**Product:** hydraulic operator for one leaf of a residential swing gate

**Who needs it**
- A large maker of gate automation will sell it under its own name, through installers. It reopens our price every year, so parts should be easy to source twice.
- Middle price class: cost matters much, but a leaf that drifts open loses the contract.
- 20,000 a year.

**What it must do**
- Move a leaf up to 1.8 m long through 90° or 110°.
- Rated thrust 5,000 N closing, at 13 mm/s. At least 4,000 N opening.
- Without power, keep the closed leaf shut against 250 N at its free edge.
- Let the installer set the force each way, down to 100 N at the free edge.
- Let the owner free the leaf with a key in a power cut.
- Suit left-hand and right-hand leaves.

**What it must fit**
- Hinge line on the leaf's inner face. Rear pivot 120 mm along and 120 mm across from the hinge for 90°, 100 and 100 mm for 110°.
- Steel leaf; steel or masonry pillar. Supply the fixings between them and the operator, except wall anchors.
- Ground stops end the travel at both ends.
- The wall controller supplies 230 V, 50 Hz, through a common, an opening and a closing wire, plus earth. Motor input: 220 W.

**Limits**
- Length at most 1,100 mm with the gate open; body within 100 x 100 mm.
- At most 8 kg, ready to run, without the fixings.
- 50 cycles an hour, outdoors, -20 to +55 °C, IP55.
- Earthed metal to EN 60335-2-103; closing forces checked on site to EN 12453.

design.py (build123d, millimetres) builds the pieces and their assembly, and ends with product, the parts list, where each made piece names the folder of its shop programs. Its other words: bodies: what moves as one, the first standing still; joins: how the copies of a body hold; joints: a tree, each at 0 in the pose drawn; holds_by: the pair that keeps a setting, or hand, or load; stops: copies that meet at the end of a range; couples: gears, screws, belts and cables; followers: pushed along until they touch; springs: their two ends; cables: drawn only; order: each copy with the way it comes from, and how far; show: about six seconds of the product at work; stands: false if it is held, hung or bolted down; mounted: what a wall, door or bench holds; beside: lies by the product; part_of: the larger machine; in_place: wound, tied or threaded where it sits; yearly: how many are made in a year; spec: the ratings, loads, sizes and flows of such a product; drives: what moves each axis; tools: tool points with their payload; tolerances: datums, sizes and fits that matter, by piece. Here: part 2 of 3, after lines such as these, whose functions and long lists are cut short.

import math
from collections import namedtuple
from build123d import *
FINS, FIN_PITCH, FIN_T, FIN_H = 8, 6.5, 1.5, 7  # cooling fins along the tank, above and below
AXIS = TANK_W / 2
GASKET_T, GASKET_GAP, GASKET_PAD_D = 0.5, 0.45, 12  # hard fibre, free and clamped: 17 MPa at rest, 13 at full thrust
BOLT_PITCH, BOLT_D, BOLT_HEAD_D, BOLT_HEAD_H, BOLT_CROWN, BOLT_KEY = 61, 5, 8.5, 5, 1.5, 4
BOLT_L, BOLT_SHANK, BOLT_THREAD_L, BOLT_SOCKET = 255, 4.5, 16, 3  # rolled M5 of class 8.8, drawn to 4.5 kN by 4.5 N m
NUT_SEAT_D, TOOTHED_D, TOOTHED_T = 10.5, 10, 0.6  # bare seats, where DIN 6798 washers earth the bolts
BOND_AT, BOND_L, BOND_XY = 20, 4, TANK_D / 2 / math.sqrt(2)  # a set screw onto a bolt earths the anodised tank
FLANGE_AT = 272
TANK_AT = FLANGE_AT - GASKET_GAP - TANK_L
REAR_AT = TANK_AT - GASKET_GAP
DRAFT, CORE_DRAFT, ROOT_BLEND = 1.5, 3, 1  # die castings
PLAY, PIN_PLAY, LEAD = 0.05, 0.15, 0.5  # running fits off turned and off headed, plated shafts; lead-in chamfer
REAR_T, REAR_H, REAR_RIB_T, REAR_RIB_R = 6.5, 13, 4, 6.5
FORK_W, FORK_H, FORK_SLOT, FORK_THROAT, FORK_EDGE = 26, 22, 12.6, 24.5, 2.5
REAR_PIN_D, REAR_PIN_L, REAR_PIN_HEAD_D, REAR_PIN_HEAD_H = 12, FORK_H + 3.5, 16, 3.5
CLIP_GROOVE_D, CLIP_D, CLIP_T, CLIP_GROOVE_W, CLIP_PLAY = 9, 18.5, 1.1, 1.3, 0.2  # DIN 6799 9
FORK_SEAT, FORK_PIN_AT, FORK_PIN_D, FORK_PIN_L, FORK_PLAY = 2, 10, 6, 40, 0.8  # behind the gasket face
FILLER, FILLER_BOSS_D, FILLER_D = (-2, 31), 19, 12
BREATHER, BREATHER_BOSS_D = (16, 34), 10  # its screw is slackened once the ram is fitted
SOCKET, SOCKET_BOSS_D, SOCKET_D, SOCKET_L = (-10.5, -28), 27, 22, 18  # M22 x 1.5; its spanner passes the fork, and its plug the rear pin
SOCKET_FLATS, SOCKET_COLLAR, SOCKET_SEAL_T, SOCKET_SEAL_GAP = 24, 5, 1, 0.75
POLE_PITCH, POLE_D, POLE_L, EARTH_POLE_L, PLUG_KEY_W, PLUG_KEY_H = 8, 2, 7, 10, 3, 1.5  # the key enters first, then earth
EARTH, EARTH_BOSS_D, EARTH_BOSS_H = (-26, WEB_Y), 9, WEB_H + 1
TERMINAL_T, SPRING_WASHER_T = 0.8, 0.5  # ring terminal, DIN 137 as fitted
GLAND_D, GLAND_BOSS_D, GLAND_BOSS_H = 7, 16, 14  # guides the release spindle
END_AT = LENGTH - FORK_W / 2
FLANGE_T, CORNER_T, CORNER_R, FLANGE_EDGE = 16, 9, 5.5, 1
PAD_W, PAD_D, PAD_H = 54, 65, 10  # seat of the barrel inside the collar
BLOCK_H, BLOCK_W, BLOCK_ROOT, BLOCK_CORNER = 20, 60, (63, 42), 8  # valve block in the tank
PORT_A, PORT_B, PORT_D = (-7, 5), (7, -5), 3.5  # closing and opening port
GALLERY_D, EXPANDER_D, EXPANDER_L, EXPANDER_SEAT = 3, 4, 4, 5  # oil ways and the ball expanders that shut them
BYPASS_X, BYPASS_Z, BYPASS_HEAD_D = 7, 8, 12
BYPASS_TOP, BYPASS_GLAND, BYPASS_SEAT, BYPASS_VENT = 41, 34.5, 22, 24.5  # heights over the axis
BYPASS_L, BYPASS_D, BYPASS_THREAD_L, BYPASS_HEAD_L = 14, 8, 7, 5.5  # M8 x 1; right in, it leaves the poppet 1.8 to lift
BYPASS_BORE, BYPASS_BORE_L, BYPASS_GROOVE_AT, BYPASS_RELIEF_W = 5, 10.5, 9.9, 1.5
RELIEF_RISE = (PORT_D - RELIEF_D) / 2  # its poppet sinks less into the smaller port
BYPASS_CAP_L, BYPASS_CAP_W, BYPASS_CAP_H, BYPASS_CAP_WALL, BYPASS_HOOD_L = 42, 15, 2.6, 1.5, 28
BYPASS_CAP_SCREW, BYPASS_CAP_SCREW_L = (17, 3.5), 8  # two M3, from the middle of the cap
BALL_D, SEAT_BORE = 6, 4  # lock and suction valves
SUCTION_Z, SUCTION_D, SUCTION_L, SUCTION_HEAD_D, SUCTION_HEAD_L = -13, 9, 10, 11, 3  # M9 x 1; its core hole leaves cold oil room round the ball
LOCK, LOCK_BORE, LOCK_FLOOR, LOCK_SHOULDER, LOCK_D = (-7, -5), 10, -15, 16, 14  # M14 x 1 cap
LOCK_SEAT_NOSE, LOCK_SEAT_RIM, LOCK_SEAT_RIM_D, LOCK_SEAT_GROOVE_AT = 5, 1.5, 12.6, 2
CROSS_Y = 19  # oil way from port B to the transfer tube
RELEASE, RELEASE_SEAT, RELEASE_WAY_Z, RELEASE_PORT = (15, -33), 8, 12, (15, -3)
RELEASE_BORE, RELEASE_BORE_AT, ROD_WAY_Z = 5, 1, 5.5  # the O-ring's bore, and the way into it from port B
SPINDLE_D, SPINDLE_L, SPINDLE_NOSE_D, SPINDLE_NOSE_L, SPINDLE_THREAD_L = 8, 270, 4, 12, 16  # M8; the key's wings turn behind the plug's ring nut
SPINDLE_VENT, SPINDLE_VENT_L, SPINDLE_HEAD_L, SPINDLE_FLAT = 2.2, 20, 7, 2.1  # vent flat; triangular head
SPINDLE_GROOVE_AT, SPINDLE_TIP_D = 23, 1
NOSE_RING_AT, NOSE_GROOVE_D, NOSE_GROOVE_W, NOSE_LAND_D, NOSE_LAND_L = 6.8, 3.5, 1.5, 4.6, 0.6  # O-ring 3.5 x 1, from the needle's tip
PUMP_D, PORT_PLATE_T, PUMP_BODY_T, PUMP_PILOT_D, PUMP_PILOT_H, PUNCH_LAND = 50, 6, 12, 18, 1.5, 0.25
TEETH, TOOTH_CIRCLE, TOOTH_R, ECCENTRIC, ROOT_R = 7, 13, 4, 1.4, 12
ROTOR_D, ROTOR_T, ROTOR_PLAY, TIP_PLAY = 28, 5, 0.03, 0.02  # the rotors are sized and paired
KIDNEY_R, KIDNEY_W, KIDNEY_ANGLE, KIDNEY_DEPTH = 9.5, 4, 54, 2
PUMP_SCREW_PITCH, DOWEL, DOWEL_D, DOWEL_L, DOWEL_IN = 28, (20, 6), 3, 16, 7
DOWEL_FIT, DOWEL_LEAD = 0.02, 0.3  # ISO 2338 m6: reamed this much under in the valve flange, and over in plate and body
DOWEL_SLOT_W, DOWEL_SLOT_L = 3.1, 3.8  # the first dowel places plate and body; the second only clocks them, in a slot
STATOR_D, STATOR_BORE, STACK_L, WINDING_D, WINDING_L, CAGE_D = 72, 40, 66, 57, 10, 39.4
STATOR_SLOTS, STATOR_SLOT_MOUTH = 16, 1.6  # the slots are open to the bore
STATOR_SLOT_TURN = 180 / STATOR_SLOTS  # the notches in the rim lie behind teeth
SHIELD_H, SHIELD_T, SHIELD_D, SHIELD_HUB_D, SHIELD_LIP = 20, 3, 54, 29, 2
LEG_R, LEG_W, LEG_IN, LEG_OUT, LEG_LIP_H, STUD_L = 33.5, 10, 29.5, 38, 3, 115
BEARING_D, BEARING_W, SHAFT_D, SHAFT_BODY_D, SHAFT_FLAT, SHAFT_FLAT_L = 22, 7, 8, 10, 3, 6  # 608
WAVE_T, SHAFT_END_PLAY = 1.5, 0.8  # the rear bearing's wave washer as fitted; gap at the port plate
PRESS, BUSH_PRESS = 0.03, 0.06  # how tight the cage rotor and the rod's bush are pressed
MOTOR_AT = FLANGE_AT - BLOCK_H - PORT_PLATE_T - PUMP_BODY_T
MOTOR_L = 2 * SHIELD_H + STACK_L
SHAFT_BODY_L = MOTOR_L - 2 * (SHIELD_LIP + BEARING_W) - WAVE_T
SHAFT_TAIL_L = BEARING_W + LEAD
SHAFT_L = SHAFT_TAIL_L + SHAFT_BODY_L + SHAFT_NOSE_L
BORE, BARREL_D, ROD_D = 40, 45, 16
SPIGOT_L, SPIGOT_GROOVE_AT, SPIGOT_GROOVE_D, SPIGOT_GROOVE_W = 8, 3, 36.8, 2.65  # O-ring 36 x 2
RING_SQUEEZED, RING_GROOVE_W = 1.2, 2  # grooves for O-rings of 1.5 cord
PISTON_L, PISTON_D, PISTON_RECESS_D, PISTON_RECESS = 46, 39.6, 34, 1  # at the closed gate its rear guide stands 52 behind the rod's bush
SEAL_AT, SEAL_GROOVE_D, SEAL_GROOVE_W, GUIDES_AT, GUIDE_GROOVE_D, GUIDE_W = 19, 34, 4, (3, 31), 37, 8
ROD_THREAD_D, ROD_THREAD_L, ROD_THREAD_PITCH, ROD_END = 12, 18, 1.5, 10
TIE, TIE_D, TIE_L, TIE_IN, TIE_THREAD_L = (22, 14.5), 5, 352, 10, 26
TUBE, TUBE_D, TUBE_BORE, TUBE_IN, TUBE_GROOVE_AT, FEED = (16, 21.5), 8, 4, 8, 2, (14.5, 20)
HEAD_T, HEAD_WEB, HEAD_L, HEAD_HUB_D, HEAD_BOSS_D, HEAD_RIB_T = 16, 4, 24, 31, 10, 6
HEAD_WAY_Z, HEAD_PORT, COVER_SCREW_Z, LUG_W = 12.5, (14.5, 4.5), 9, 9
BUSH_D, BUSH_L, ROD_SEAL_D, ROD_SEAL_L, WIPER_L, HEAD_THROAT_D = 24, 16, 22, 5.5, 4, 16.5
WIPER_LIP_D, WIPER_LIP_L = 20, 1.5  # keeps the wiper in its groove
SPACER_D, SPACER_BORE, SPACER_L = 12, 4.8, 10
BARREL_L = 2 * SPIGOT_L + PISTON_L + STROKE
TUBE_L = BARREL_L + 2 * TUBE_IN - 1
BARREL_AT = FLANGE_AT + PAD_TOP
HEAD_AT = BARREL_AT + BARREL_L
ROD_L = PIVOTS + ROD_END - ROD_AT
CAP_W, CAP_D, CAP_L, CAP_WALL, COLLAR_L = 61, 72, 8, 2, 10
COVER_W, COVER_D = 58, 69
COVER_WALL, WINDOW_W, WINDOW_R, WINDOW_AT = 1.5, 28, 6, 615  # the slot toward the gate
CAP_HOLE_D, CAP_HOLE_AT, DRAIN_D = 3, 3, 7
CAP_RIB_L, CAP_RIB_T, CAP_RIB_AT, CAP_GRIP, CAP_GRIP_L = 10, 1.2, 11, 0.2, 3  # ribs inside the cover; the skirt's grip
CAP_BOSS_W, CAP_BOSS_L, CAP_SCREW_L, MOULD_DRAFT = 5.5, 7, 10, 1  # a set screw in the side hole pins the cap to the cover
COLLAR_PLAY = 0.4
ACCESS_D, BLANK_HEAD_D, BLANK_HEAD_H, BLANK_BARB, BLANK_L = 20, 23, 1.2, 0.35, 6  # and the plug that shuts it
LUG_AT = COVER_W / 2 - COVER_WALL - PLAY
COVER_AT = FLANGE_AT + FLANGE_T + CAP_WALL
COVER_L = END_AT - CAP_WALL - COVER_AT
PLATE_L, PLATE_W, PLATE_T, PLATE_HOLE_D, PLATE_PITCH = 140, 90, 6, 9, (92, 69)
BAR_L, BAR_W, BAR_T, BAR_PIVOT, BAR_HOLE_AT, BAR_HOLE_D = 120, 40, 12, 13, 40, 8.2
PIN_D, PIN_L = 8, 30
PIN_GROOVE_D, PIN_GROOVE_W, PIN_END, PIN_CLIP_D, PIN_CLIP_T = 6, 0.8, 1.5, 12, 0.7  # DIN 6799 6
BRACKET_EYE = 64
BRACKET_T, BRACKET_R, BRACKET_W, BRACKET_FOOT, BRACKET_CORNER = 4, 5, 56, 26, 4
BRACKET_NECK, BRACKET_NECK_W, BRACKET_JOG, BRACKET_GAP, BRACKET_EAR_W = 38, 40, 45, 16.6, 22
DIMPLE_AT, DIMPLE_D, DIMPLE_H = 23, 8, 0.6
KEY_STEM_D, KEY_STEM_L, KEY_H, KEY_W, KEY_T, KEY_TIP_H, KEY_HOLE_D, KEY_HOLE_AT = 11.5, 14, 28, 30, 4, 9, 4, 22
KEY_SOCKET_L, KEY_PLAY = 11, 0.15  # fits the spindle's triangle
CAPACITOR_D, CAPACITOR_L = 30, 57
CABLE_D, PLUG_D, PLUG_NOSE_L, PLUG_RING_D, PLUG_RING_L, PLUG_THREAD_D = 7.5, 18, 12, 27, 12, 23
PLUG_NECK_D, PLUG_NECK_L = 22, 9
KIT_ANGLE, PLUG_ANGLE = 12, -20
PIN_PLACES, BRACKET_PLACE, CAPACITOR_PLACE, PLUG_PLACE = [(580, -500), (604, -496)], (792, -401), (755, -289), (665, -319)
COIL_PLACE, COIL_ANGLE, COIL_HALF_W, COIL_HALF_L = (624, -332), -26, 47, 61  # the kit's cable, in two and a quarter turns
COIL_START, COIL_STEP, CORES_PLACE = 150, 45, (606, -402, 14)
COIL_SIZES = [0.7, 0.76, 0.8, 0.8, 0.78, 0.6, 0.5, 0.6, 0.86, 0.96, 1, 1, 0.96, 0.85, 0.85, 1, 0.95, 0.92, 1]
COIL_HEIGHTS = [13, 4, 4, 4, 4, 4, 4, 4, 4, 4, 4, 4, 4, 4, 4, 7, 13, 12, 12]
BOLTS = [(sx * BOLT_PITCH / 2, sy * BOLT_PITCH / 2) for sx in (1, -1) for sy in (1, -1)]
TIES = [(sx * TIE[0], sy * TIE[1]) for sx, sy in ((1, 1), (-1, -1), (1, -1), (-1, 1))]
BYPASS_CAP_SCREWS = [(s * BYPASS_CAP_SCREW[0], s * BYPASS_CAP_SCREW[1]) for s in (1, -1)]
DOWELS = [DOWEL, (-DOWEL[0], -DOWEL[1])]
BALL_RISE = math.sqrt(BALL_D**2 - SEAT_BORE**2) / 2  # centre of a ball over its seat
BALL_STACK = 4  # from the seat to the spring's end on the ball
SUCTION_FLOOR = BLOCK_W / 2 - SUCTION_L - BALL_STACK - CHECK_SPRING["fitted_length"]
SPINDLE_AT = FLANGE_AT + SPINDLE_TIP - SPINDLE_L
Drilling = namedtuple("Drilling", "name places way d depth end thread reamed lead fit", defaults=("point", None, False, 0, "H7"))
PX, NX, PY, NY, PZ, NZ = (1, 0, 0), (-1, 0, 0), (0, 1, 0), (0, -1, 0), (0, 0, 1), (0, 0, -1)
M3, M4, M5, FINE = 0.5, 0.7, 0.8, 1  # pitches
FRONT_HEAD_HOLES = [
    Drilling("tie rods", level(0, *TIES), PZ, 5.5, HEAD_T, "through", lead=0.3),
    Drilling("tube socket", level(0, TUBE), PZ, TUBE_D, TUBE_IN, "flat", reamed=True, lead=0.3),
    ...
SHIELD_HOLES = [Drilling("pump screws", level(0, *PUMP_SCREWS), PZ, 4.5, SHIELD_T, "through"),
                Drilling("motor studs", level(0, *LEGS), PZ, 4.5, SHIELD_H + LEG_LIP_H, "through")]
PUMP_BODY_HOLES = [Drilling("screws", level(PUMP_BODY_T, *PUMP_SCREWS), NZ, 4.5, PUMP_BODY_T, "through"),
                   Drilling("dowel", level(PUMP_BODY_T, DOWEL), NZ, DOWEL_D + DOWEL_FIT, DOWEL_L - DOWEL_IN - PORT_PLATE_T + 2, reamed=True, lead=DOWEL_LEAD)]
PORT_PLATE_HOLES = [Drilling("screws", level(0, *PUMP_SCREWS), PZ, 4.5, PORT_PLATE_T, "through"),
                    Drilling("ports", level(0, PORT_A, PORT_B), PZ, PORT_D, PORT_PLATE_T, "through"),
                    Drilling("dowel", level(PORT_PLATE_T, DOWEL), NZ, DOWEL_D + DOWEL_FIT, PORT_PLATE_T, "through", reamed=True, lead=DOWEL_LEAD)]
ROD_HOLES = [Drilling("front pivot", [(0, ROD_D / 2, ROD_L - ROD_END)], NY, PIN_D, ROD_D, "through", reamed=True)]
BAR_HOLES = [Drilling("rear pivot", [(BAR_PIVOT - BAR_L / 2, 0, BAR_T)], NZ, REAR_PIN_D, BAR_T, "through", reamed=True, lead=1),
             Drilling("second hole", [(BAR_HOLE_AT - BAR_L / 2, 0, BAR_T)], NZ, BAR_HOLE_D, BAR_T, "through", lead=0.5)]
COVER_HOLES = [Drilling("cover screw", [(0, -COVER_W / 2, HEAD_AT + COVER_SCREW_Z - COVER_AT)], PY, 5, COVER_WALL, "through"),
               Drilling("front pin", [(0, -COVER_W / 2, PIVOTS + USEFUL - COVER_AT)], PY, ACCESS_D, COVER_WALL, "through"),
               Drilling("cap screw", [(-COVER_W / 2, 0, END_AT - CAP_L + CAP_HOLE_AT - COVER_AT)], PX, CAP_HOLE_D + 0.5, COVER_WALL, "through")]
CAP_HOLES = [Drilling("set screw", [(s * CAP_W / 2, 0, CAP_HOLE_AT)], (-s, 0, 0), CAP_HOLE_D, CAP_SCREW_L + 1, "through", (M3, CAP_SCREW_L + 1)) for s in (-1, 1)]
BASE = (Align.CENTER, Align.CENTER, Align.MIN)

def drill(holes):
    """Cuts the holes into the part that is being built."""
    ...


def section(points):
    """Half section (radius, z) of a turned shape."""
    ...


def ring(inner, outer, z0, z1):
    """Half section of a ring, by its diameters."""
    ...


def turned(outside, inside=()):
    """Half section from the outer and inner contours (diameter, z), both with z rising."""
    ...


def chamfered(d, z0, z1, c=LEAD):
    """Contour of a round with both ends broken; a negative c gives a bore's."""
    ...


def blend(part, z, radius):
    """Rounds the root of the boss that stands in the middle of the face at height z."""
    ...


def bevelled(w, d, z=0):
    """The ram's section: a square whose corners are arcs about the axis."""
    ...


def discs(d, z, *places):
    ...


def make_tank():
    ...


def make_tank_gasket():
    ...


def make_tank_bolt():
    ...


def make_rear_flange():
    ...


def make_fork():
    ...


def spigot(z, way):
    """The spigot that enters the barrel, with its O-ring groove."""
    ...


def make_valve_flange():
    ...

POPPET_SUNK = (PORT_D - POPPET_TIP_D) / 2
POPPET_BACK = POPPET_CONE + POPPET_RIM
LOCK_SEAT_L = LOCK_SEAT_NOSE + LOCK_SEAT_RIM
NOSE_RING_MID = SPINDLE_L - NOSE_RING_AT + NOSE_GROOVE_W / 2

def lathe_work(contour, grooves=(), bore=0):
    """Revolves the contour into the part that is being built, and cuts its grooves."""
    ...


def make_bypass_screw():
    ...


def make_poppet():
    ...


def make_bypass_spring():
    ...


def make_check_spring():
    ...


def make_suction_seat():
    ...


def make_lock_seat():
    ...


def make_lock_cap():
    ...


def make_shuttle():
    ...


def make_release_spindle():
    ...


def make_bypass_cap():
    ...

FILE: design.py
# ---------------------------------------------------------------- pump and motor
def lobe_outline(stock=0):
    """The inner rotor: the path of the outer rotor's tooth centres, set in by the tooth radius."""
    points = []
    for k in range(16 * (TEETH - 1)):
        t = 2 * math.pi * k / (16 * (TEETH - 1))
        centre = TOOTH_CIRCLE * complex(math.cos(t), math.sin(t)) + ECCENTRIC * complex(math.cos(TEETH * t), math.sin(TEETH * t))
        out = TOOTH_CIRCLE * complex(math.cos(t), math.sin(t)) + TEETH * ECCENTRIC * complex(math.cos(TEETH * t), math.sin(TEETH * t))
        flank = 1j * (centre - (TOOTH_R + TIP_PLAY - stock) * out / abs(out))
        points.append((flank.real, flank.imag, 0))
    return Face(Wire([Edge.make_three_point_arc(*[points[(k + j) % len(points)] for j in range(3)]) for k in range(0, len(points), 2)]))


def rotor_drive_hole(stock=0):
    with BuildSketch() as s:
        Circle(SHAFT_D / 2 - stock)
        with Locations((SHAFT_FLAT + PLAY - stock + SHAFT_D / 2, 0)):
            Rectangle(SHAFT_D, SHAFT_D, mode=Mode.SUBTRACT)
    return s.sketch


def make_inner_rotor():
    with BuildPart() as p:
        extrude(lobe_outline(), ROTOR_T - ROTOR_PLAY, dir=PZ)
        extrude(rotor_drive_hole(), ROTOR_T, dir=PZ, mode=Mode.SUBTRACT)
    return p.part


def outer_rotor_room(stock=0):
    with BuildSketch() as s:
        Circle(ROOT_R - stock)
        with PolarLocations(TOOTH_CIRCLE, TEETH, start_angle=90):
            Circle(TOOTH_R + stock, mode=Mode.SUBTRACT)
        fillet([v for v in s.vertices() if abs(v.Y) > 1e-6], 0.6)
    return s.sketch


def make_outer_rotor():
    with BuildPart() as p:
        Cylinder(ROTOR_D / 2 - ROTOR_PLAY, ROTOR_T - ROTOR_PLAY, align=BASE)
        extrude(outer_rotor_room(), ROTOR_T, dir=PZ, mode=Mode.SUBTRACT)
    return p.part


def pressed(d, z0, z1):
    """Contour of a sintered round: each chamfer ends in a flat, which spares the punch a feather edge."""
    edge = chamfered(d - 2 * PUNCH_LAND, z0, z1)
    return [*edge[:2], (d, z0 + LEAD), (d, z1 - LEAD), *edge[2:]]


PUMP_BODY = [*pressed(PUMP_PILOT_D - PLAY, -PUMP_PILOT_H, 0)[:3], (PUMP_PILOT_D - PLAY, 0), *pressed(PUMP_D, 0, PUMP_BODY_T)]
PORT_PLATE = pressed(PUMP_D, 0, PORT_PLATE_T)


def dowel_slot(z=0, wider=0):
    """It points at the first dowel, so that the distance between the two is free."""
    with BuildSketch(Plane.XY.offset(z)) as s:
        with Locations(DOWELS[1]):
            SlotOverall(DOWEL_SLOT_L + 2 * wider, DOWEL_SLOT_W + 2 * wider, rotation=math.degrees(math.atan2(DOWEL[1], DOWEL[0])))
    return s.sketch


def make_pump_body():
    with BuildPart() as p:
        lathe_work(PUMP_BODY, bore=SHAFT_D)
        with Locations((0, ECCENTRIC, PUMP_BODY_T - ROTOR_T)):
            Cylinder(ROTOR_D / 2, ROTOR_T, align=BASE, mode=Mode.SUBTRACT)
        extrude(dowel_slot(), PUMP_BODY_T, dir=PZ, mode=Mode.SUBTRACT)
        extrude(dowel_slot(PUMP_BODY_T - DOWEL_LEAD, PUNCH_LAND), 2 * DOWEL_LEAD, dir=PZ, taper=-45, mode=Mode.SUBTRACT)
        drill(PUMP_BODY_HOLES)
    return p.part


def kidneys():
    """One each side of the line of centres."""
    with BuildSketch() as s:
        for side in (0, 180):
            SlotArc(Edge.make_circle(KIDNEY_R, start_angle=side - KIDNEY_ANGLE, end_angle=side + KIDNEY_ANGLE), KIDNEY_W)
    return s.sketch


def make_port_plate():
    with BuildPart() as p:
        lathe_work(PORT_PLATE)
        extrude(kidneys(), KIDNEY_DEPTH, dir=PZ, mode=Mode.SUBTRACT)
        extrude(dowel_slot(), PORT_PLATE_T, dir=PZ, mode=Mode.SUBTRACT)
        extrude(dowel_slot(PORT_PLATE_T - DOWEL_LEAD, PUNCH_LAND), 2 * DOWEL_LEAD, dir=PZ, taper=-45, mode=Mode.SUBTRACT)
        drill(PORT_PLATE_HOLES)
    return p.part


def end_shield_casting(stock=0):
    """A spider that leaves the windings open to the oil. Z is 0 on its back."""
    with BuildPart() as p:
        extrude(discs(SHIELD_D, -stock, (0, 0)), SHIELD_T + stock, dir=PZ, taper=CORE_DRAFT)
        for turn in (0, 90):
            with BuildSketch(Plane.XY.offset(-stock)):
                RectangleRounded(2 * LEG_OUT + 1, LEG_W + 2, 3, rotation=turn)
            extrude(amount=SHIELD_T + stock, taper=CORE_DRAFT)
        extrude(discs(SHIELD_HUB_D, SHIELD_T, (0, 0)), SHIELD_HUB_H - SHIELD_T, dir=PZ, taper=CORE_DRAFT)
        blend(p, SHIELD_T, ROOT_BLEND)
        for z in (SHIELD_T, SHIELD_H + LEG_LIP_H):
            lean = (z - SHIELD_T) * math.tan(math.radians(DRAFT))
            with BuildSketch(Plane.XY.offset(z)):
                RectangleRounded(LEG_OUT - LEG_IN - 2 * lean, LEG_W - 2 * lean, 2.5 - lean)
        leg = loft(ruled=True, mode=Mode.PRIVATE)
        with PolarLocations((LEG_IN + LEG_OUT) / 2, 4):
            add(leg)
    return p.part


SHIELD_HUB_H = SHIELD_LIP + WAVE_T + BEARING_W + LEAD
SHIELD_SEAT = [(PUMP_PILOT_D, 0), (PUMP_PILOT_D, SHIELD_LIP), (BEARING_D, SHIELD_LIP), (BEARING_D, SHIELD_HUB_H - LEAD), (BEARING_D + 2 * LEAD, SHIELD_HUB_H)]
SHIELD_REGISTER = [(STATOR_D + PLAY, SHIELD_H), (STATOR_D + PLAY, SHIELD_H + LEG_LIP_H - LEAD), (STATOR_D + PLAY + 2 * LEAD, SHIELD_H + LEG_LIP_H)]


def make_end_shield():
    with BuildPart() as p:
        add(end_shield_casting())
        revolve(turned(SHIELD_SEAT), Axis.Z, mode=Mode.SUBTRACT)
        revolve(turned(SHIELD_REGISTER), Axis.Z, mode=Mode.SUBTRACT)
        drill(SHIELD_HOLES)
    return p.part


SHAFT_SHOULDER = SHAFT_TAIL_L + SHAFT_BODY_L
SHAFT_JOURNAL_AT = SHAFT_SHOULDER + BEARING_W - LEAD
SHAFT_SEAT_D = SHAFT_D + 0.005  # k5 under the 608 bearings
MOTOR_SHAFT = [(SHAFT_D - 1, 0), (SHAFT_SEAT_D, LEAD), (SHAFT_SEAT_D, SHAFT_TAIL_L), *chamfered(SHAFT_BODY_D + PRESS, SHAFT_TAIL_L, SHAFT_SHOULDER, 0.3),
               (SHAFT_SEAT_D, SHAFT_SHOULDER), (SHAFT_SEAT_D, SHAFT_JOURNAL_AT), *chamfered(SHAFT_D - PLAY, SHAFT_JOURNAL_AT, SHAFT_L)[1:]]


def make_motor_shaft():
    with BuildPart() as p:
        lathe_work(MOTOR_SHAFT)
        with Locations((SHAFT_FLAT + SHAFT_D / 2, 0, SHAFT_L - SHAFT_FLAT_L)):  # drives the inner rotor
            Box(SHAFT_D, 2 * SHAFT_D, SHAFT_FLAT_L, align=BASE, mode=Mode.SUBTRACT)
    return p.part


def stator_slots():
    with BuildSketch() as s:
        with PolarLocations((STATOR_BORE + WINDING_D) / 4 + 0.5, STATOR_SLOTS, STATOR_SLOT_TURN):
            SlotOverall((WINDING_D - STATOR_BORE) / 2 - 2, 4.6)
    return s.sketch


def make_stator():
    """Its laminations come notched for the four studs and the release spindle."""
    with BuildPart() as p:
        with BuildSketch():
            Circle(STATOR_D / 2)
            Circle(STATOR_BORE / 2, mode=Mode.SUBTRACT)
            add(stator_slots(), mode=Mode.SUBTRACT)
            with PolarLocations(STATOR_BORE / 2, STATOR_SLOTS, STATOR_SLOT_TURN):
                Rectangle((WINDING_D - STATOR_BORE) / 2, STATOR_SLOT_MOUTH, mode=Mode.SUBTRACT)
            with PolarLocations(LEG_R + 2, 4):
                SlotCenterToCenter(4, 4.6, mode=Mode.SUBTRACT)
            with Locations(RELEASE):
                Circle(SPINDLE_D / 2 + 0.8, mode=Mode.SUBTRACT)
        extrude(amount=STACK_L)
    return p.part


def make_winding():
    with BuildPart() as p:
        for z in (-WINDING_L, STACK_L):
            revolve(ring(STATOR_BORE + 2, WINDING_D, z, z + WINDING_L), Axis.Z)
        fillet(p.edges().group_by(Axis.Z)[0] + p.edges().group_by(Axis.Z)[-1], 2)
        extrude(stator_slots(), STACK_L, dir=PZ)
    return p.part


def make_cage_rotor():
    with BuildPart() as p:
        revolve(ring(SHAFT_BODY_D, CAGE_D, 0, STACK_L), Axis.Z)
        for z in (-6, STACK_L):
            revolve(ring(CAGE_D - 14, CAGE_D - 1, z, z + 6), Axis.Z)
    return p.part


# ---------------------------------------------------------------- cylinder
BARREL_BORE = chamfered(BORE, 0, BARREL_L, -0.8)
TRANSFER_TUBE = [(TUBE_D - PLAY - 1, 0), (TUBE_D - PLAY, LEAD), (TUBE_D - PLAY, TUBE_IN + 1), (TUBE_D, TUBE_IN + 1.5)]
TRANSFER_TUBE += [(d, TUBE_L - z) for d, z in TRANSFER_TUBE[::-1]]
TUBE_GROOVES = [(TUBE_D - 2 * RING_SQUEEZED, z, RING_GROOVE_W) for z in (TUBE_GROOVE_AT, TUBE_L - TUBE_GROOVE_AT - RING_GROOVE_W)]
PISTON = chamfered(PISTON_D, 0, PISTON_L)
PISTON_GROOVES = [(SEAL_GROOVE_D, SEAL_AT, SEAL_GROOVE_W), *[(GUIDE_GROOVE_D, z, GUIDE_W) for z in GUIDES_AT]]
PISTON_HOLES = [Drilling("rod", [(0, 0, PISTON_L - PISTON_RECESS)], NZ, ROD_THREAD_D, ROD_THREAD_L + 5, thread=(ROD_THREAD_PITCH, ROD_THREAD_L + 2.5))]
GRUB_L, GRUB_AT = 12, GUIDES_AT[1] + GUIDE_W / 2  # a set screw under the front guide ring locks the piston on the rod
GRUB_HOLES = [Drilling("set screw", [(0, GUIDE_GROOVE_D / 2, GRUB_AT)], NY, 4, GRUB_L + 2, "through", (M4, GRUB_L + 2))]
ROD_FIT = ROD_D - 0.06  # f7 once it is chromed
ROD = [(ROD_THREAD_D - 2, 0), (ROD_THREAD_D, 1), (ROD_THREAD_D, ROD_THREAD_L), *chamfered(ROD_FIT, ROD_THREAD_L, ROD_L, 0.3)[:2], (ROD_FIT, ROD_L - 2), (ROD_FIT - 2, ROD_L)]
ROD_GROOVES = [(ROD_THREAD_D - 2.2, ROD_THREAD_L - 3, 3)]
BUSH_TOP = BUSH_L - SPIGOT_L
WIPER_AT = HEAD_L - WIPER_LIP_L - WIPER_L
HEAD_BORE = [(BUSH_D + 2 * LEAD, -SPIGOT_L), (BUSH_D, LEAD - SPIGOT_L), (BUSH_D, BUSH_TOP), (ROD_SEAL_D, BUSH_TOP), (ROD_SEAL_D, BUSH_TOP + ROD_SEAL_L),
             (HEAD_THROAT_D, BUSH_TOP + ROD_SEAL_L), (HEAD_THROAT_D, WIPER_AT), (WIPER_LIP_D, WIPER_AT), (WIPER_LIP_D, HEAD_L - LEAD), (WIPER_LIP_D + 2 * LEAD, HEAD_L)]


def make_barrel():
    with BuildPart() as p:
        revolve(turned([(BARREL_D, 0), (BARREL_D, BARREL_L)], BARREL_BORE), Axis.Z)
    return p.part


def make_tie_rod():
    with BuildPart() as p:
        lathe_work(chamfered(TIE_D, 0, TIE_L))
    return p.part


def make_transfer_tube():
    with BuildPart() as p:
        lathe_work(TRANSFER_TUBE, TUBE_GROOVES, TUBE_BORE)
    return p.part


def make_piston():
    with BuildPart() as p:
        lathe_work(PISTON, PISTON_GROOVES)
        with Locations((0, 0, 0), (0, 0, PISTON_L - PISTON_RECESS)):  # the oil gets behind it at both ends
            Cylinder(PISTON_RECESS_D / 2, PISTON_RECESS, align=BASE, mode=Mode.SUBTRACT)
        drill(PISTON_HOLES + GRUB_HOLES)
    return p.part


def make_rod():
    with BuildPart() as p:
        lathe_work(ROD, ROD_GROOVES)
        drill(ROD_HOLES)
    return p.part


def front_head_casting(stock=0):
    """The die casting, with that much stock on the barrel's seat, where Z is 0."""
    with BuildPart() as p:
        extrude(bevelled(PAD_W, PAD_D, -stock), HEAD_WEB + stock, dir=PZ, taper=DRAFT)
        with BuildSketch(Plane.XY.offset(HEAD_WEB)):  # bosses of the tie rods and the tube, and their ribs
            with Locations(*TIES):
                Circle(HEAD_BOSS_D / 2)
            with Locations(TUBE):
                Circle(TUBE_D / 2 + 2)
            for place in TIES[::3]:
                SlotCenterPoint((0, 0), place, HEAD_RIB_T)
            with Locations((FEED[0], PAD_W / 4 + 0.5)):
                RectangleRounded(7.5, PAD_W / 2 + 4, 2)
            add(bevelled(PAD_W - 1, PAD_D - 1), mode=Mode.INTERSECT)
        extrude(amount=HEAD_T - HEAD_WEB, taper=DRAFT)
        with BuildSketch(Plane.XY.offset(HEAD_WEB)):  # a wall round the oil way's plug
            with Locations((FEED[0] - 0.5, PAD_W / 2)):
                RectangleRounded(2.5 * EXPANDER_D, 2 * EXPANDER_SEAT + 3, 2)
            add(bevelled(PAD_W - 0.6, PAD_D - 0.6), mode=Mode.INTERSECT)
        extrude(amount=HEAD_WAY_Z + 1.25 * EXPANDER_D - HEAD_WEB, taper=DRAFT)
        with BuildSketch(Plane.XY.offset(-stock)):  # lugs that the cover is screwed to, one for each hand of gate
            with PolarLocations(LUG_AT + LEAD + stock, 2, start_angle=90):
                Rectangle(LUG_AT + stock - HEAD_HUB_D / 2 + 2, LUG_W, align=(Align.MAX, Align.CENTER))
        extrude(amount=HEAD_T + stock, taper=DRAFT)
        extrude(discs(HEAD_HUB_D, HEAD_WEB, (0, 0)), HEAD_L - HEAD_WEB, dir=PZ, taper=DRAFT)
    return p.part


def make_front_head():
    with BuildPart() as p:
        add(front_head_casting())
        for s in (1, -1):
            split(bisect_by=Plane((0, s * LUG_AT, 0), z_dir=(0, -s, 0)))
        spigot(0, -1)
        revolve(turned(HEAD_BORE), Axis.Z, mode=Mode.SUBTRACT)
        revolve(ring(HEAD_THROAT_D, ROD_SEAL_D, WIPER_AT, WIPER_AT + WIPER_L), Axis.Z, mode=Mode.SUBTRACT)
        drill(FRONT_HEAD_HOLES)
    return p.part


ROD_BUSH, ROD_BUSH_BORE = chamfered(BUSH_D + BUSH_PRESS, 0, BUSH_L), chamfered(ROD_D + BUSH_PRESS, 0, BUSH_L, -0.3)  # pressing in closes the bore to H7


def make_rod_bush():
    with BuildPart() as p:
        revolve(turned(ROD_BUSH, ROD_BUSH_BORE), Axis.Z)
    return p.part


def make_spacer():
    with BuildPart() as p:
        revolve(ring(SPACER_BORE, SPACER_D, 0, SPACER_L), Axis.Z)
    return p.part


# ---------------------------------------------------------------- cover, collar and end cap
def cover_section():
    with BuildSketch() as s:
        add(bevelled(COVER_W, COVER_D))
        add(bevelled(COVER_W - 2 * COVER_WALL, COVER_D - 2 * COVER_WALL), mode=Mode.SUBTRACT)
    return s.sketch


def make_cover():
    with BuildPart() as p:
        extrude(cover_section(), COVER_L, dir=PZ)
        with BuildSketch(Plane.YZ.offset(COVER_W / 4)):  # the front bracket travels in this slot
            with Locations((0, COVER_L)):
                RectangleRounded(WINDOW_W, 2 * (COVER_AT + COVER_L - WINDOW_AT), WINDOW_R)
        extrude(amount=COVER_W, mode=Mode.SUBTRACT)
        drill(COVER_HOLES)
    return p.part


def make_collar():
    with BuildPart() as p:
        extrude(bevelled(CAP_W, CAP_D), COLLAR_L, dir=PZ, taper=MOULD_DRAFT / 2)
        extrude(bevelled(COVER_W + COLLAR_PLAY, COVER_D + COLLAR_PLAY, CAP_WALL), COLLAR_L, dir=PZ, taper=-MOULD_DRAFT, mode=Mode.SUBTRACT)
        extrude(bevelled(PAD_W + COLLAR_PLAY, PAD_D + COLLAR_PLAY), CAP_WALL, dir=PZ, mode=Mode.SUBTRACT)
        chamfer(p.faces().sort_by(Axis.Z)[0].inner_wires()[0].edges(), LEAD)
    return p.part


def end_cap_moulding():
    floor, inside = CAP_L - CAP_WALL, COVER_W / 2 - COVER_WALL
    with BuildPart() as p:
        extrude(bevelled(CAP_W, CAP_D), CAP_L, dir=PZ, taper=MOULD_DRAFT)
        chamfer(p.edges().group_by(Axis.Z)[-1], LEAD)
        extrude(bevelled(COVER_W - CAP_GRIP, COVER_D - CAP_GRIP, floor - CAP_GRIP_L), CAP_GRIP_L, dir=PZ, mode=Mode.SUBTRACT)
        extrude(bevelled(COVER_W - CAP_GRIP, COVER_D - CAP_GRIP, floor - CAP_GRIP_L), CAP_L, dir=NZ, taper=-CORE_DRAFT, mode=Mode.SUBTRACT)
        with BuildSketch(Plane.XY.offset(floor)):
            with GridLocations(2 * CAP_RIB_AT, 2 * inside - CAP_RIB_T + CAP_GRIP, 2, 2):
                Rectangle(CAP_RIB_L, CAP_RIB_T)
        extrude(amount=floor - 1, dir=NZ, taper=MOULD_DRAFT)
        with BuildSketch(Plane.XY.offset(floor)):  # drain
            with Locations((0, -inside)):
                Circle(DRAIN_D / 2)
                Rectangle(DRAIN_D, DRAIN_D, align=(Align.CENTER, Align.MIN), mode=Mode.INTERSECT)
        extrude(amount=CAP_WALL, mode=Mode.SUBTRACT)
        with BuildSketch(Plane.XY.offset(floor)):  # bosses for the set screw, one for each hand of gate
            with GridLocations(2 * inside - CAP_BOSS_L - COLLAR_PLAY, 0, 2, 1):
                RectangleRounded(CAP_BOSS_L, CAP_BOSS_W, 1)
        extrude(amount=floor, dir=NZ, taper=MOULD_DRAFT)
    return p.part


def make_end_cap():
    with BuildPart() as p:
        add(end_cap_moulding())
        drill(CAP_HOLES)
    return p.part


# ---------------------------------------------------------------- fitting kit
def make_pillar_plate():
    with BuildPart() as p:
        with BuildSketch():
            RectangleRounded(PLATE_L, PLATE_W, PLATE_T / 2)
            with GridLocations(*PLATE_PITCH, 2, 2):
                Circle(PLATE_HOLE_D / 2, mode=Mode.SUBTRACT)
        extrude(amount=PLATE_T)
    return p.part


def make_rear_bar():
    with BuildPart() as p:
        Box(BAR_L, BAR_W, BAR_T, align=BASE)
        drill(BAR_HOLES)
    return p.part


REAR_PIN = [*chamfered(REAR_PIN_D - PIN_PLAY, -REAR_PIN_L, 0, 0.8)[:2], (REAR_PIN_D - PIN_PLAY, 0), (REAR_PIN_HEAD_D, 0), *chamfered(REAR_PIN_HEAD_D, 0, REAR_PIN_HEAD_H)[2:]]
REAR_PIN_GROOVES = [(CLIP_GROOVE_D, -FORK_H - CLIP_PLAY - CLIP_GROOVE_W, CLIP_GROOVE_W)]


def make_rear_pin():
    with BuildPart() as p:
        lathe_work(REAR_PIN, REAR_PIN_GROOVES)
    return p.part


PIVOT_PIN = chamfered(PIN_D - PIN_PLAY, 0, PIN_L)
PIN_GROOVES = [(PIN_GROOVE_D, z, PIN_GROOVE_W) for z in (PIN_END, PIN_L - PIN_END - PIN_GROOVE_W)]


def make_pivot_pin():
    with BuildPart() as p:
        lathe_work(PIVOT_PIN, PIN_GROOVES)
    return p.part


BRACKET_MID_R = BRACKET_R + BRACKET_T / 2
JOG = math.radians(BRACKET_JOG)
JOG_FLAT = (BRACKET_GAP / 2 - 2 * BRACKET_MID_R * (1 - math.cos(JOG))) / math.sin(JOG)
BRACKET_EAR_AT = BRACKET_NECK + 2 * BRACKET_MID_R * math.sin(JOG) + JOG_FLAT * math.cos(JOG)
BRACKET_HEEL = BRACKET_R + BRACKET_T


def make_bracket_half():
    """Foot, web, joggle and ear. Two stand back to back on Y = 0."""
    corner = BRACKET_MID_R * math.tan(JOG / 2)
    web, ear, top = -BRACKET_T / 2, -(BRACKET_GAP + BRACKET_T) / 2, BRACKET_EYE + BRACKET_EAR_W / 2
    with BuildPart() as p:
        with BuildSketch(Plane.YZ):
            with BuildLine():
                FilletPolyline((-BRACKET_FOOT, BRACKET_T / 2), (web, BRACKET_T / 2), (web, BRACKET_NECK + corner), (ear, BRACKET_EAR_AT - corner), (ear, top), radius=BRACKET_MID_R)
            trace(line_width=BRACKET_T)
        extrude(amount=BRACKET_W / 2, both=True)
        with BuildSketch(Plane.XZ):
            half = [(BRACKET_W / 2, 0), (BRACKET_W / 2, BRACKET_HEEL), (BRACKET_NECK_W / 2, BRACKET_NECK), (BRACKET_NECK_W / 2, BRACKET_EAR_AT), (BRACKET_EAR_W / 2, BRACKET_EYE)]
            Polygon(*half, *[(-x, z) for x, z in half[::-1]], align=None)
            with Locations((0, BRACKET_EYE)):
                Circle(BRACKET_EAR_W / 2)
                Circle((PIN_D + 0.2) / 2, mode=Mode.SUBTRACT)
        extrude(amount=BRACKET_FOOT, mode=Mode.INTERSECT)
        fillet(p.edges().filter_by(Axis.Z).group_by(Axis.Y)[0], BRACKET_CORNER)
        for y, mode in ((BRACKET_T, Mode.ADD), (0, Mode.SUBTRACT)):
            with Locations(Plane((0, -y, DIMPLE_AT), z_dir=NY)):
                Cone(DIMPLE_D / 2 + DIMPLE_H, DIMPLE_D / 2, DIMPLE_H, align=BASE, mode=mode)
    return p.part


def key_socket():
    with BuildSketch() as s:
        Circle(GLAND_D / 2 + 2 * KEY_PLAY)
        RegularPolygon(SPINDLE_FLAT + 2 * KEY_PLAY, 3, major_radius=False, rotation=90, mode=Mode.INTERSECT)
    return s.sketch


def make_release_key():
    with BuildPart() as p:
        lathe_work([(KEY_STEM_D, 0), (KEY_STEM_D, KEY_STEM_L - 2), (KEY_T - 1, KEY_STEM_L + 2)])
        with BuildSketch(Plane.XZ) as wing:
            half = [(KEY_STEM_D / 2 - 1, KEY_SOCKET_L + 0.5), (KEY_W / 2, KEY_H - KEY_TIP_H), (KEY_W / 2, KEY_H)]
            Polygon(*half, (0, KEY_H - 1), *[(-x, z) for x, z in half[::-1]], align=None)
            fillet(wing.vertices().filter_by(lambda v: abs(v.X) > KEY_STEM_D), 2.5)
            with Locations((0, KEY_HOLE_AT)):
                Circle(KEY_HOLE_D / 2, mode=Mode.SUBTRACT)
        extrude(amount=KEY_T / 2, both=True)
        extrude(key_socket(), KEY_SOCKET_L, dir=PZ, taper=0.6, mode=Mode.SUBTRACT)
    return p.part


# ---------------------------------------------------------------- bought parts, to their catalogue sizes
def make_washer(bore, d, t):
    with BuildPart() as p:
        revolve(ring(bore, d, 0, t), Axis.Z)
    return p.part


def make_dowel(d, length):
    with BuildPart() as p:
        lathe_work(chamfered(d, 0, length, d / 10))
    return p.part


def make_o_ring(bore, cord):
    with BuildPart() as p:
        Torus((bore + cord) / 2, cord / 2)
    return p.part


def make_ball():
    with BuildPart() as p:
        Sphere(BALL_D / 2)
    return p.part


def hex_socket(key, top, depth):
    extrude(Pos(0, 0, top) * Face(Wire.make_polygon([Vector(key / math.sqrt(3), 0).rotate(Axis.Z, 60 * k) for k in range(6)])), depth, dir=NZ, mode=Mode.SUBTRACT)


def make_cap_screw(length):
    """ISO 4762 M4."""
    with BuildPart() as p:
        lathe_work([(3.1, -length), (4, LEAD - length), (4, 0), (7, 0), (7, 3.6), (6.3, 4)])
        hex_socket(3, 4, 2.2)
    return p.part


def make_stud():
    """DIN 976 M4."""
    with BuildPart() as p:
        lathe_work(chamfered(4, -STUD_L, 0))
    return p.part


def make_pan_screw(length, d=4, head_d=8, head_h=3.1):
    """ISO 7045."""
    with BuildPart() as p:
        lathe_work([(0.77 * d, -length), (d, 0.12 * d - length), (d, 0), (head_d, 0), (head_d, 0.45 * head_h), (0.85 * head_d, 0.8 * head_h), (0.6 * head_d, head_h)])
        with Locations((0, 0, head_h)):
            for turn in (0, 90):
                Box(0.55 * head_d, d / 4, 0.9 * d, rotation=(0, 0, turn), mode=Mode.SUBTRACT)
    return p.part

def make_expander():
    """A sleeve that the ball, pressed in, widens into the wall."""
    with BuildPart() as p:
        lathe_work([*chamfered(EXPANDER_D + 0.02, 0, EXPANDER_L, 0.3)[:2], (EXPANDER_D + 0.02, EXPANDER_L)])
        with Locations((0, 0, EXPANDER_L)):
            Cylinder(1.4, 2.8, mode=Mode.SUBTRACT)
        with Locations((0, 0, EXPANDER_L - 1.8)):
            Sphere(1.5)
    return p.part


def make_nut(d, flats, height, collar=0):
    """ISO 4032, or ISO 7040 with its collar for the nylon ring."""
    with BuildPart() as p:
        with BuildSketch():
            RegularPolygon(flats / 2, 6, major_radius=False)
            Circle(d / 2, mode=Mode.SUBTRACT)
        extrude(amount=height)
        revolve(turned(chamfered(flats + 1.4, 0, height, 0.7)), Axis.Z, mode=Mode.INTERSECT)
        if collar:
            lathe_work([(flats - 0.5, height), (flats - 0.5, height + collar - 0.5), (flats - 1.6, height + collar)], bore=d)
    return p.part


def make_set_screw(d, length):
    """ISO 4026."""
    with BuildPart() as p:
        lathe_work([(0.77 * d, -length), (d, 0.12 * d - length), (d, 0)])
        hex_socket(d / 2, 0, 0.39 * length)
    return p.part


def make_spring_pin():
    """ISO 8752, as fitted."""
    with BuildPart() as p:
        lathe_work(chamfered(FORK_PIN_D + 0.02, 0, FORK_PIN_L), bore=FORK_PIN_D - 2.4)
        with Locations((0, FORK_PIN_D / 2)):
            Box(0.6, FORK_PIN_D, FORK_PIN_L, align=BASE, mode=Mode.SUBTRACT)
    return p.part


def make_clip(groove_d, d, t):
    """DIN 6799."""
    with BuildPart() as p:
        with BuildSketch():
            Circle(d / 2)
            Circle(groove_d / 2, mode=Mode.SUBTRACT)
            with Locations((d / 2, 0)):
                Rectangle(d, 0.85 * groove_d, mode=Mode.SUBTRACT)
        extrude(amount=t)
    return p.part


def make_toothed_washer(size=BOLT_D, d=TOOTHED_D, t=TOOTHED_T):
    """DIN 6798 A, as tightened."""
    with BuildPart() as p:
        revolve(ring(size + 0.3, d, 0, t), Axis.Z)
        with PolarLocations(d / 2, 12):
            Box(2.6, 0.5, t, align=BASE, mode=Mode.SUBTRACT)
    return p.part


def make_blanking_plug():
    """Its slit skirt snaps in behind the cover's wall."""
    skirt, catch = ACCESS_D - 0.2, -COVER_WALL - 0.1
    with BuildPart() as p:
        lathe_work([(skirt - 1, -BLANK_L), (ACCESS_D + 2 * BLANK_BARB, catch - 0.6), (skirt, catch), (skirt, 0),
                    (BLANK_HEAD_D, 0), (BLANK_HEAD_D, LEAD), (BLANK_HEAD_D - 3, BLANK_HEAD_H)])
        with Locations((0, 0, -BLANK_L)):
            Cylinder(skirt / 2 - 1, BLANK_L, align=BASE, mode=Mode.SUBTRACT)
            with PolarLocations(skirt / 2, 8):
                Box(4, 1.5, BLANK_L, align=BASE, mode=Mode.SUBTRACT)
    return p.part


def make_filler_plug():
    """DIN 908 M12 x 1.5."""
    with BuildPart() as p:
        lathe_work([(10, -12), (FILLER_D, -11), (FILLER_D, 0), (17, 0), (17, 2.5), (16, 3)])
        hex_socket(6, 3, 7)
    return p.part


def make_rod_seal():
    """U-cup, its lips toward the oil."""
    with BuildPart() as p:
        revolve(section([(7.6, 0), (8.6, 0), (9.5, 2.5), (10.4, 0), (11.4, 0), (11, 5), (8, 5)]), Axis.Z)
    return p.part


def make_wiper():
    """Its foot snaps into the groove; its lip stands out in front of the head."""
    foot, neck, tip = WIPER_L - 0.1, WIPER_LIP_D / 2 - 0.2, WIPER_L + 3
    with BuildPart() as p:
        revolve(section([(8.8, 0), (ROD_SEAL_D / 2, 0), (ROD_SEAL_D / 2, foot), (neck, foot), (neck, tip - 2), (8.4, tip), (7.8, tip), (8.8, foot)]), Axis.Z)
    return p.part


def make_socket():
    """Oil-tight panel socket: a key, three pins and a longer earth pin for the cable's plug outside, a keyed header inside."""
    mouth, reach = 2 - SOCKET_COLLAR - PLUG_RING_L, PLUG_RING_L - 3 + PLUG_NOSE_L
    with BuildPart() as p:
        with BuildSketch(Plane.XY.offset(-SOCKET_COLLAR)):
            RegularPolygon(SOCKET_FLATS / 2, 6, major_radius=False)
            Circle((SOCKET_BOSS_D - LEAD) / 2, mode=Mode.INTERSECT)
        extrude(amount=SOCKET_COLLAR - 1)
        revolve(turned([(PLUG_THREAD_D, mouth), (PLUG_THREAD_D, -1), (SOCKET_BOSS_D, -1), (SOCKET_BOSS_D, 0), (SOCKET_D, 0), (SOCKET_D, SOCKET_L)]), Axis.Z)
        with BuildSketch(Plane.XY.offset(mouth)):
            Circle(PLUG_D / 2 + 0.15)
            with Locations((0, PLUG_D / 2)):
                Rectangle(PLUG_KEY_W, 2 * PLUG_KEY_H, mode=Mode.SUBTRACT)
        extrude(amount=reach, mode=Mode.SUBTRACT)
        for pole, length in zip(GridLocations(POLE_PITCH, POLE_PITCH, 2, 2).local_locations, (EARTH_POLE_L, POLE_L, POLE_L, POLE_L)):
            with Locations(Pos(0, 0, mouth + reach - length) * pole):
                Cylinder(POLE_D / 2, length, align=BASE)
        with Locations((0, 0, SOCKET_L - 6)):
            add(make_lead_plug(PLAY), mode=Mode.SUBTRACT)
    return p.part


def make_lead_plug(grip=0):
    with BuildPart() as p:
        Box(15 - grip, 6 - grip, 14, align=BASE)
        with Locations((3, 3, 0)):
            Box(2, 2, 14, align=BASE)
    return p.part


def make_ring_terminal():
    with BuildPart() as p:
        with BuildSketch():
            Circle(4)
            with Locations((0, -7)):
                Rectangle(4, 10)
            Circle(2.15, mode=Mode.SUBTRACT)
        extrude(amount=TERMINAL_T)
        with Locations((0, -9.5, 0)):
            Box(4, 5, 3.5, align=BASE)
    return p.part


def make_cut_out():
    with BuildPart() as p:
        Box(6, 14, 4, align=BASE)
    return p.part


def make_cable_plug():
    """Four contacts and a keyway in the nose, and the cable guard behind the ring nut."""
    with BuildPart() as p:
        lathe_work([(CABLE_D + 2, -26), (CABLE_D + 5, -12), (PLUG_D - 2, -10), (PLUG_D, -PLUG_RING_L / 2), *chamfered(PLUG_D, 0, PLUG_RING_L / 2 + PLUG_NOSE_L, 1)[2:]])
        with Locations((0, 0, PLUG_RING_L / 2 + PLUG_NOSE_L)):
            with GridLocations(POLE_PITCH, POLE_PITCH, 2, 2):
                Cylinder(POLE_D / 2 + 0.3, 2 * EARTH_POLE_L + 2, mode=Mode.SUBTRACT)
        with Locations((0, PLUG_D / 2, 3 - PLUG_RING_L / 2)):
            Box(PLUG_KEY_W + 0.3, 2 * PLUG_KEY_H + 0.3, PLUG_RING_L + PLUG_NOSE_L, align=BASE, mode=Mode.SUBTRACT)
    return p.part


def make_plug_ring():
    with BuildPart() as p:
        revolve(turned(chamfered(PLUG_RING_D, -PLUG_RING_L / 2, PLUG_RING_L / 2, 1), [(PLUG_D, -PLUG_RING_L / 2), (PLUG_D, -3), (PLUG_THREAD_D, -3), (PLUG_THREAD_D, PLUG_RING_L / 2)]), Axis.Z)
        with PolarLocations(PLUG_RING_D / 2 + 1.2, 12, start_angle=15):
            Cylinder(2, PLUG_RING_L, mode=Mode.SUBTRACT)
        lathe_work([*chamfered(PLUG_NECK_D, -PLUG_RING_L / 2 - PLUG_NECK_L, 0, 1)[:2], (PLUG_NECK_D, -PLUG_RING_L / 2)], bore=PLUG_D)
    return p.part


def make_capacitor():
    with BuildPart() as p:
        Cylinder(CAPACITOR_D / 2, CAPACITOR_L, align=BASE)
        fillet(p.edges().sort_by(Axis.Z)[0], 1.5)
        with Locations((0, 0, CAPACITOR_L)):
            Cylinder(CAPACITOR_D / 2 - 1, 10, mode=Mode.SUBTRACT)
    return p.part


# ---------------------------------------------------------------- places
def station(x, y=0, z=0):
    """On the ram, x from the rear pivot, y toward the gate, z over the axis."""
    return Plane(origin=(x, y, AXIS + FIN_H + z), x_dir=PY, z_dir=PX).location


def point(x, y=0, z=0):
    return [x, y, AXIS + FIN_H + z]


def pointing(way, x, y=0, z=0):
    return Plane(origin=point(x, y, z), x_dir=PX, z_dir=way).location


def lying(place, angle=KIT_ANGLE):
    return Location((*place, 0), (0, 0, angle))


def relief_at(height):
    """The relief valve hangs under the axis as the bypasses stand over it."""
    return pointing(NZ, BYPASS_AT, 0, -height - RELIEF_RISE)


BACK = Rot(0, 180, 0)
BYPASS_AT, SUCTION_AT = FLANGE_AT + BYPASS_Z, FLANGE_AT + SUCTION_Z
BYPASSES = [-BYPASS_X, BYPASS_X]  # closing, opening
SUCTIONS = [(-1, PORT_A[1]), (1, PORT_B[1])]
BYPASS_SPRING_AT = BYPASS_SEAT - POPPET_SUNK + POPPET_BACK
SUCTION_SEAT_AT = BLOCK_W / 2 - SUCTION_L
LOCK_SEAT_AT = FLANGE_AT + LOCK_SHOULDER - LOCK_SEAT_NOSE
LOCK_BALL_SEAT = LOCK_SEAT_AT + LOCK_SEAT_L
ROTORS_AT = MOTOR_AT + PUMP_BODY_T - ROTOR_T + ROTOR_PLAY / 2
MOTOR_BACK = MOTOR_AT - MOTOR_L
STACK_AT = MOTOR_BACK + SHIELD_H
BEARINGS_AT = [MOTOR_BACK + SHIELD_LIP + WAVE_T, MOTOR_AT - SHIELD_LIP - BEARING_W]
TUBE_AT = BARREL_AT - TUBE_IN + LEAD
SOCKET_AT = REAR_AT - REAR_H - SOCKET_SEAL_GAP
LEADS_AT = SOCKET_AT + SOCKET_L + 8
CUT_OUT = station(STACK_AT - WINDING_L - 4) * Rot(0, 0, 225) * Pos((STATOR_BORE + WINDING_D) / 4 + 0.5, 0, 0)
FRAME_EARTH = (-PUMP_SCREW_PITCH / 2, PUMP_SCREW_PITCH / 2)  # a pump screw's hole, which is free in the rear shield
CAP_SCREW_AT = END_AT - CAP_L + CAP_HOLE_AT
BOND_TOP = BOLT_PITCH / 2 + (BOLT_SHANK / 2 + BOND_L) / math.sqrt(2)
COIL = [(lying(COIL_PLACE, COIL_ANGLE) * Pos(size * COIL_HALF_W * math.cos(a), size * COIL_HALF_L * math.sin(a), z)).position
        for size, z, a in zip(COIL_SIZES, COIL_HEIGHTS, map(math.radians, range(COIL_START, 1080, COIL_STEP)))]
PLUG = lying(PLUG_PLACE, PLUG_ANGLE) * Pos(0, 0, CABLE_D + LEAD + PLUG_RING_D / 2) * Rot(0, 90, 0)

if __name__ == "__main__":
    gasket, bolt, shield, tie_rod, spacer = make_tank_gasket(), make_tank_bolt(), make_end_shield(), make_tie_rod(), make_spacer()
    bypass_screw, poppet, bypass_spring, check_spring, suction_seat = make_bypass_screw(), make_poppet(), make_bypass_spring(), make_check_spring(), make_suction_seat()
    bracket_half, pivot_pin, ball, plug = make_bracket_half(), make_pivot_pin(), make_ball(), make_expander()
    inner_ring, outer_ring, dowel = make_washer(SHAFT_D, 12.5, BEARING_W), make_washer(13.1, BEARING_D, BEARING_W), make_dowel(DOWEL_D, DOWEL_L)
    pump_screw, stud, motor_nut, tie_nut = make_cap_screw(30), make_stud(), make_nut(4, 7, 3.2), make_nut(TIE_D, 8, 4.7, 1.5)
    terminal, pan_screw, spring_washer = make_ring_terminal(), make_pan_screw(8), make_washer(4.3, 9, SPRING_WASHER_T)
    toothed_washer, pin_clip, small_screw = make_toothed_washer(), make_clip(PIN_GROOVE_D, PIN_CLIP_D, PIN_CLIP_T), make_pan_screw(BYPASS_CAP_SCREW_L, 3, 5.6, 2.4)
    guide_ring = make_washer(GUIDE_GROOVE_D, BORE - PLAY, GUIDE_W - 0.2)
    barrel_ring, tube_ring, port_ring, bypass_ring = make_o_ring(36, 2), make_o_ring(5.5, 1.5), make_o_ring(5, 1.5), make_o_ring(9.5, 1.5)
    assembly = Compound(children=[
        station(TANK_AT) * make_tank(),  # Tank-1
        *[station(x - (GASKET_T + GASKET_GAP) / 2) * gasket for x in (FLANGE_AT, TANK_AT)],  # Tank gasket
        *[station(FLANGE_AT + CORNER_T, *b) * bolt for b in BOLTS],  # Tank bolt
        *[station(REAR_AT - REAR_T, *b) * BACK * toothed_washer for b in BOLTS],  # Toothed washer
        *[station(REAR_AT - REAR_T - TOOTHED_T, *b) * BACK * tie_nut for b in BOLTS],  # Tank nut
        station(REAR_AT) * make_rear_flange(),  # Rear flange-1
        station(0) * make_fork(),  # Rear fork-1
        pointing(PZ, 0, 0, FORK_H / 2) * make_rear_pin(),  # Rear pivot pin-1
        pointing(PZ, 0, 0, -FORK_H / 2 - CLIP_PLAY - (CLIP_GROOVE_W + CLIP_T) / 2) * make_clip(CLIP_GROOVE_D, CLIP_D, CLIP_T),  # Rear pivot clip-1
        pointing(PY, REAR_AT - FORK_PIN_AT, -FORK_PIN_L / 2) * make_spring_pin(),  # Fork pin-1
        station(REAR_AT - REAR_H, *FILLER) * BACK * make_washer(12.2, 16, 1.5),  # Filler washer-1
        station(REAR_AT - REAR_H - 1.5, *FILLER) * BACK * make_filler_plug(),  # Filler plug-1
        station(REAR_AT - REAR_H, *BREATHER) * BACK * make_washer(4.2, 8, 1),  # Breather washer-1
        station(REAR_AT - REAR_H - 1, *BREATHER) * BACK * pan_screw,  # Breather screw-1
        station(SOCKET_AT - (SOCKET_SEAL_T - SOCKET_SEAL_GAP) / 2, *SOCKET) * make_washer(SOCKET_D, 26, SOCKET_SEAL_T),  # Socket seal-1
        station(SOCKET_AT, *SOCKET) * make_socket(),  # Cable socket-1
        station(SOCKET_AT + SOCKET_L - 6, *SOCKET) * make_lead_plug(),  # Motor lead plug-1
        station(REAR_AT + EARTH_BOSS_H, *EARTH) * terminal,  # Earth terminal-1
        station(REAR_AT + EARTH_BOSS_H + TERMINAL_T, *EARTH) * spring_washer,  # Spring washer-1
        station(REAR_AT + EARTH_BOSS_H + TERMINAL_T + SPRING_WASHER_T, *EARTH) * pan_screw,  # Earth screw-1
        station(MOTOR_BACK, *FRAME_EARTH) * BACK * terminal,  # Earth terminal-2
        station(MOTOR_BACK - TERMINAL_T, *FRAME_EARTH) * BACK * spring_washer,  # Spring washer-2
        station(MOTOR_BACK - TERMINAL_T - SPRING_WASHER_T, *FRAME_EARTH) * BACK * pan_screw,  # Earth screw-2
        station(MOTOR_BACK + SHIELD_T, *FRAME_EARTH) * Rot(0, 0, 15) * motor_nut,  # Earth nut-1
        pointing((0, 1, -1), TANK_AT + BOND_AT, BOND_TOP, -BOND_TOP) * make_set_screw(3, BOND_L),  # Bonding screw-1
        station(FLANGE_AT) * make_valve_flange(),  # Valve flange-1
        *[pointing(PZ, BYPASS_AT, y, BYPASS_TOP - BYPASS_L) * Rot(0, 0, a) * bypass_screw for y, a in zip(BYPASSES, (90, 115))],  # Bypass screw
        *[pointing(PZ, BYPASS_AT, y, BYPASS_TOP - BYPASS_L + BYPASS_GROOVE_AT + RING_GROOVE_W / 2) * bypass_ring for y in BYPASSES],  # Bypass O-ring
        *[pointing(PZ, BYPASS_AT, y, BYPASS_SEAT - POPPET_SUNK) * poppet for y in BYPASSES],  # Bypass poppet
        *[pointing(PZ, BYPASS_AT, y, BYPASS_SPRING_AT) * bypass_spring for y in BYPASSES],  # Bypass spring
        relief_at(BYPASS_TOP - BYPASS_L) * bypass_screw,  # Bypass screw-3
        relief_at(BYPASS_TOP - BYPASS_L + BYPASS_GROOVE_AT + RING_GROOVE_W / 2) * bypass_ring,  # Bypass O-ring-3
        relief_at(BYPASS_SEAT - POPPET_SUNK) * poppet,  # Bypass poppet-3
        relief_at(BYPASS_SPRING_AT) * bypass_spring,  # Bypass spring-3
        pointing(PZ, BYPASS_AT, 0, AXIS) * Rot(0, 0, 90) * make_bypass_cap(),  # Bypass cap-1
        *[pointing(PZ, BYPASS_AT + z, y, AXIS + BYPASS_CAP_WALL) * small_screw for y, z in BYPASS_CAP_SCREWS],  # Bypass cap screw
        *[pointing((0, s, 0), SUCTION_AT, s * SUCTION_SEAT_AT, z) * suction_seat for s, z in SUCTIONS],  # Suction valve seat
        *[pointing((0, s, 0), SUCTION_AT, s * (SUCTION_SEAT_AT - BALL_RISE), z) * ball for s, z in SUCTIONS],  # Valve ball
        *[pointing((0, s, 0), SUCTION_AT, s * SUCTION_FLOOR, z) * check_spring for s, z in SUCTIONS],  # Check spring
        station(FLANGE_AT + LOCK_FLOOR, *LOCK) * make_shuttle(),  # Shuttle piston-1
        station(LOCK_SEAT_AT, *LOCK) * make_lock_seat(),  # Lock valve seat-1
        station(LOCK_SEAT_AT + LOCK_SEAT_GROOVE_AT + RING_GROOVE_W / 2, *LOCK) * make_o_ring(7.5, 1.5),  # Lock O-ring-1
        station(LOCK_BALL_SEAT + BALL_RISE, *LOCK) * ball,  # Valve ball-3
        station(LOCK_BALL_SEAT + BALL_STACK, *LOCK) * check_spring,  # Check spring-3
        station(LOCK_BALL_SEAT, *LOCK) * make_lock_cap(),  # Lock valve cap-1
        station(SPINDLE_AT, *RELEASE) * make_release_spindle(),  # Release spindle-1
        station(SPINDLE_AT + SPINDLE_GROOVE_AT + RING_GROOVE_W / 2, *RELEASE) * make_o_ring(4.5, 1.5),  # Spindle O-ring-1
        station(SPINDLE_AT + NOSE_RING_MID, *RELEASE) * make_o_ring(NOSE_GROOVE_D, 1),  # Release O-ring-1
        pointing(PY, BYPASS_AT, AXIS - EXPANDER_SEAT, CROSS_Y) * plug,  # Gallery plug-1
        pointing(NZ, FLANGE_AT + RELEASE_WAY_Z, RELEASE[0], EXPANDER_SEAT - AXIS) * plug,  # Gallery plug-2
        pointing(PZ, HEAD_AT + HEAD_WAY_Z, FEED[0], PAD_W / 2 - EXPANDER_SEAT) * plug,  # Gallery plug-3
        pointing(NZ, FLANGE_AT + ROD_WAY_Z, RELEASE[0], EXPANDER_SEAT - AXIS) * plug,  # Gallery plug-4
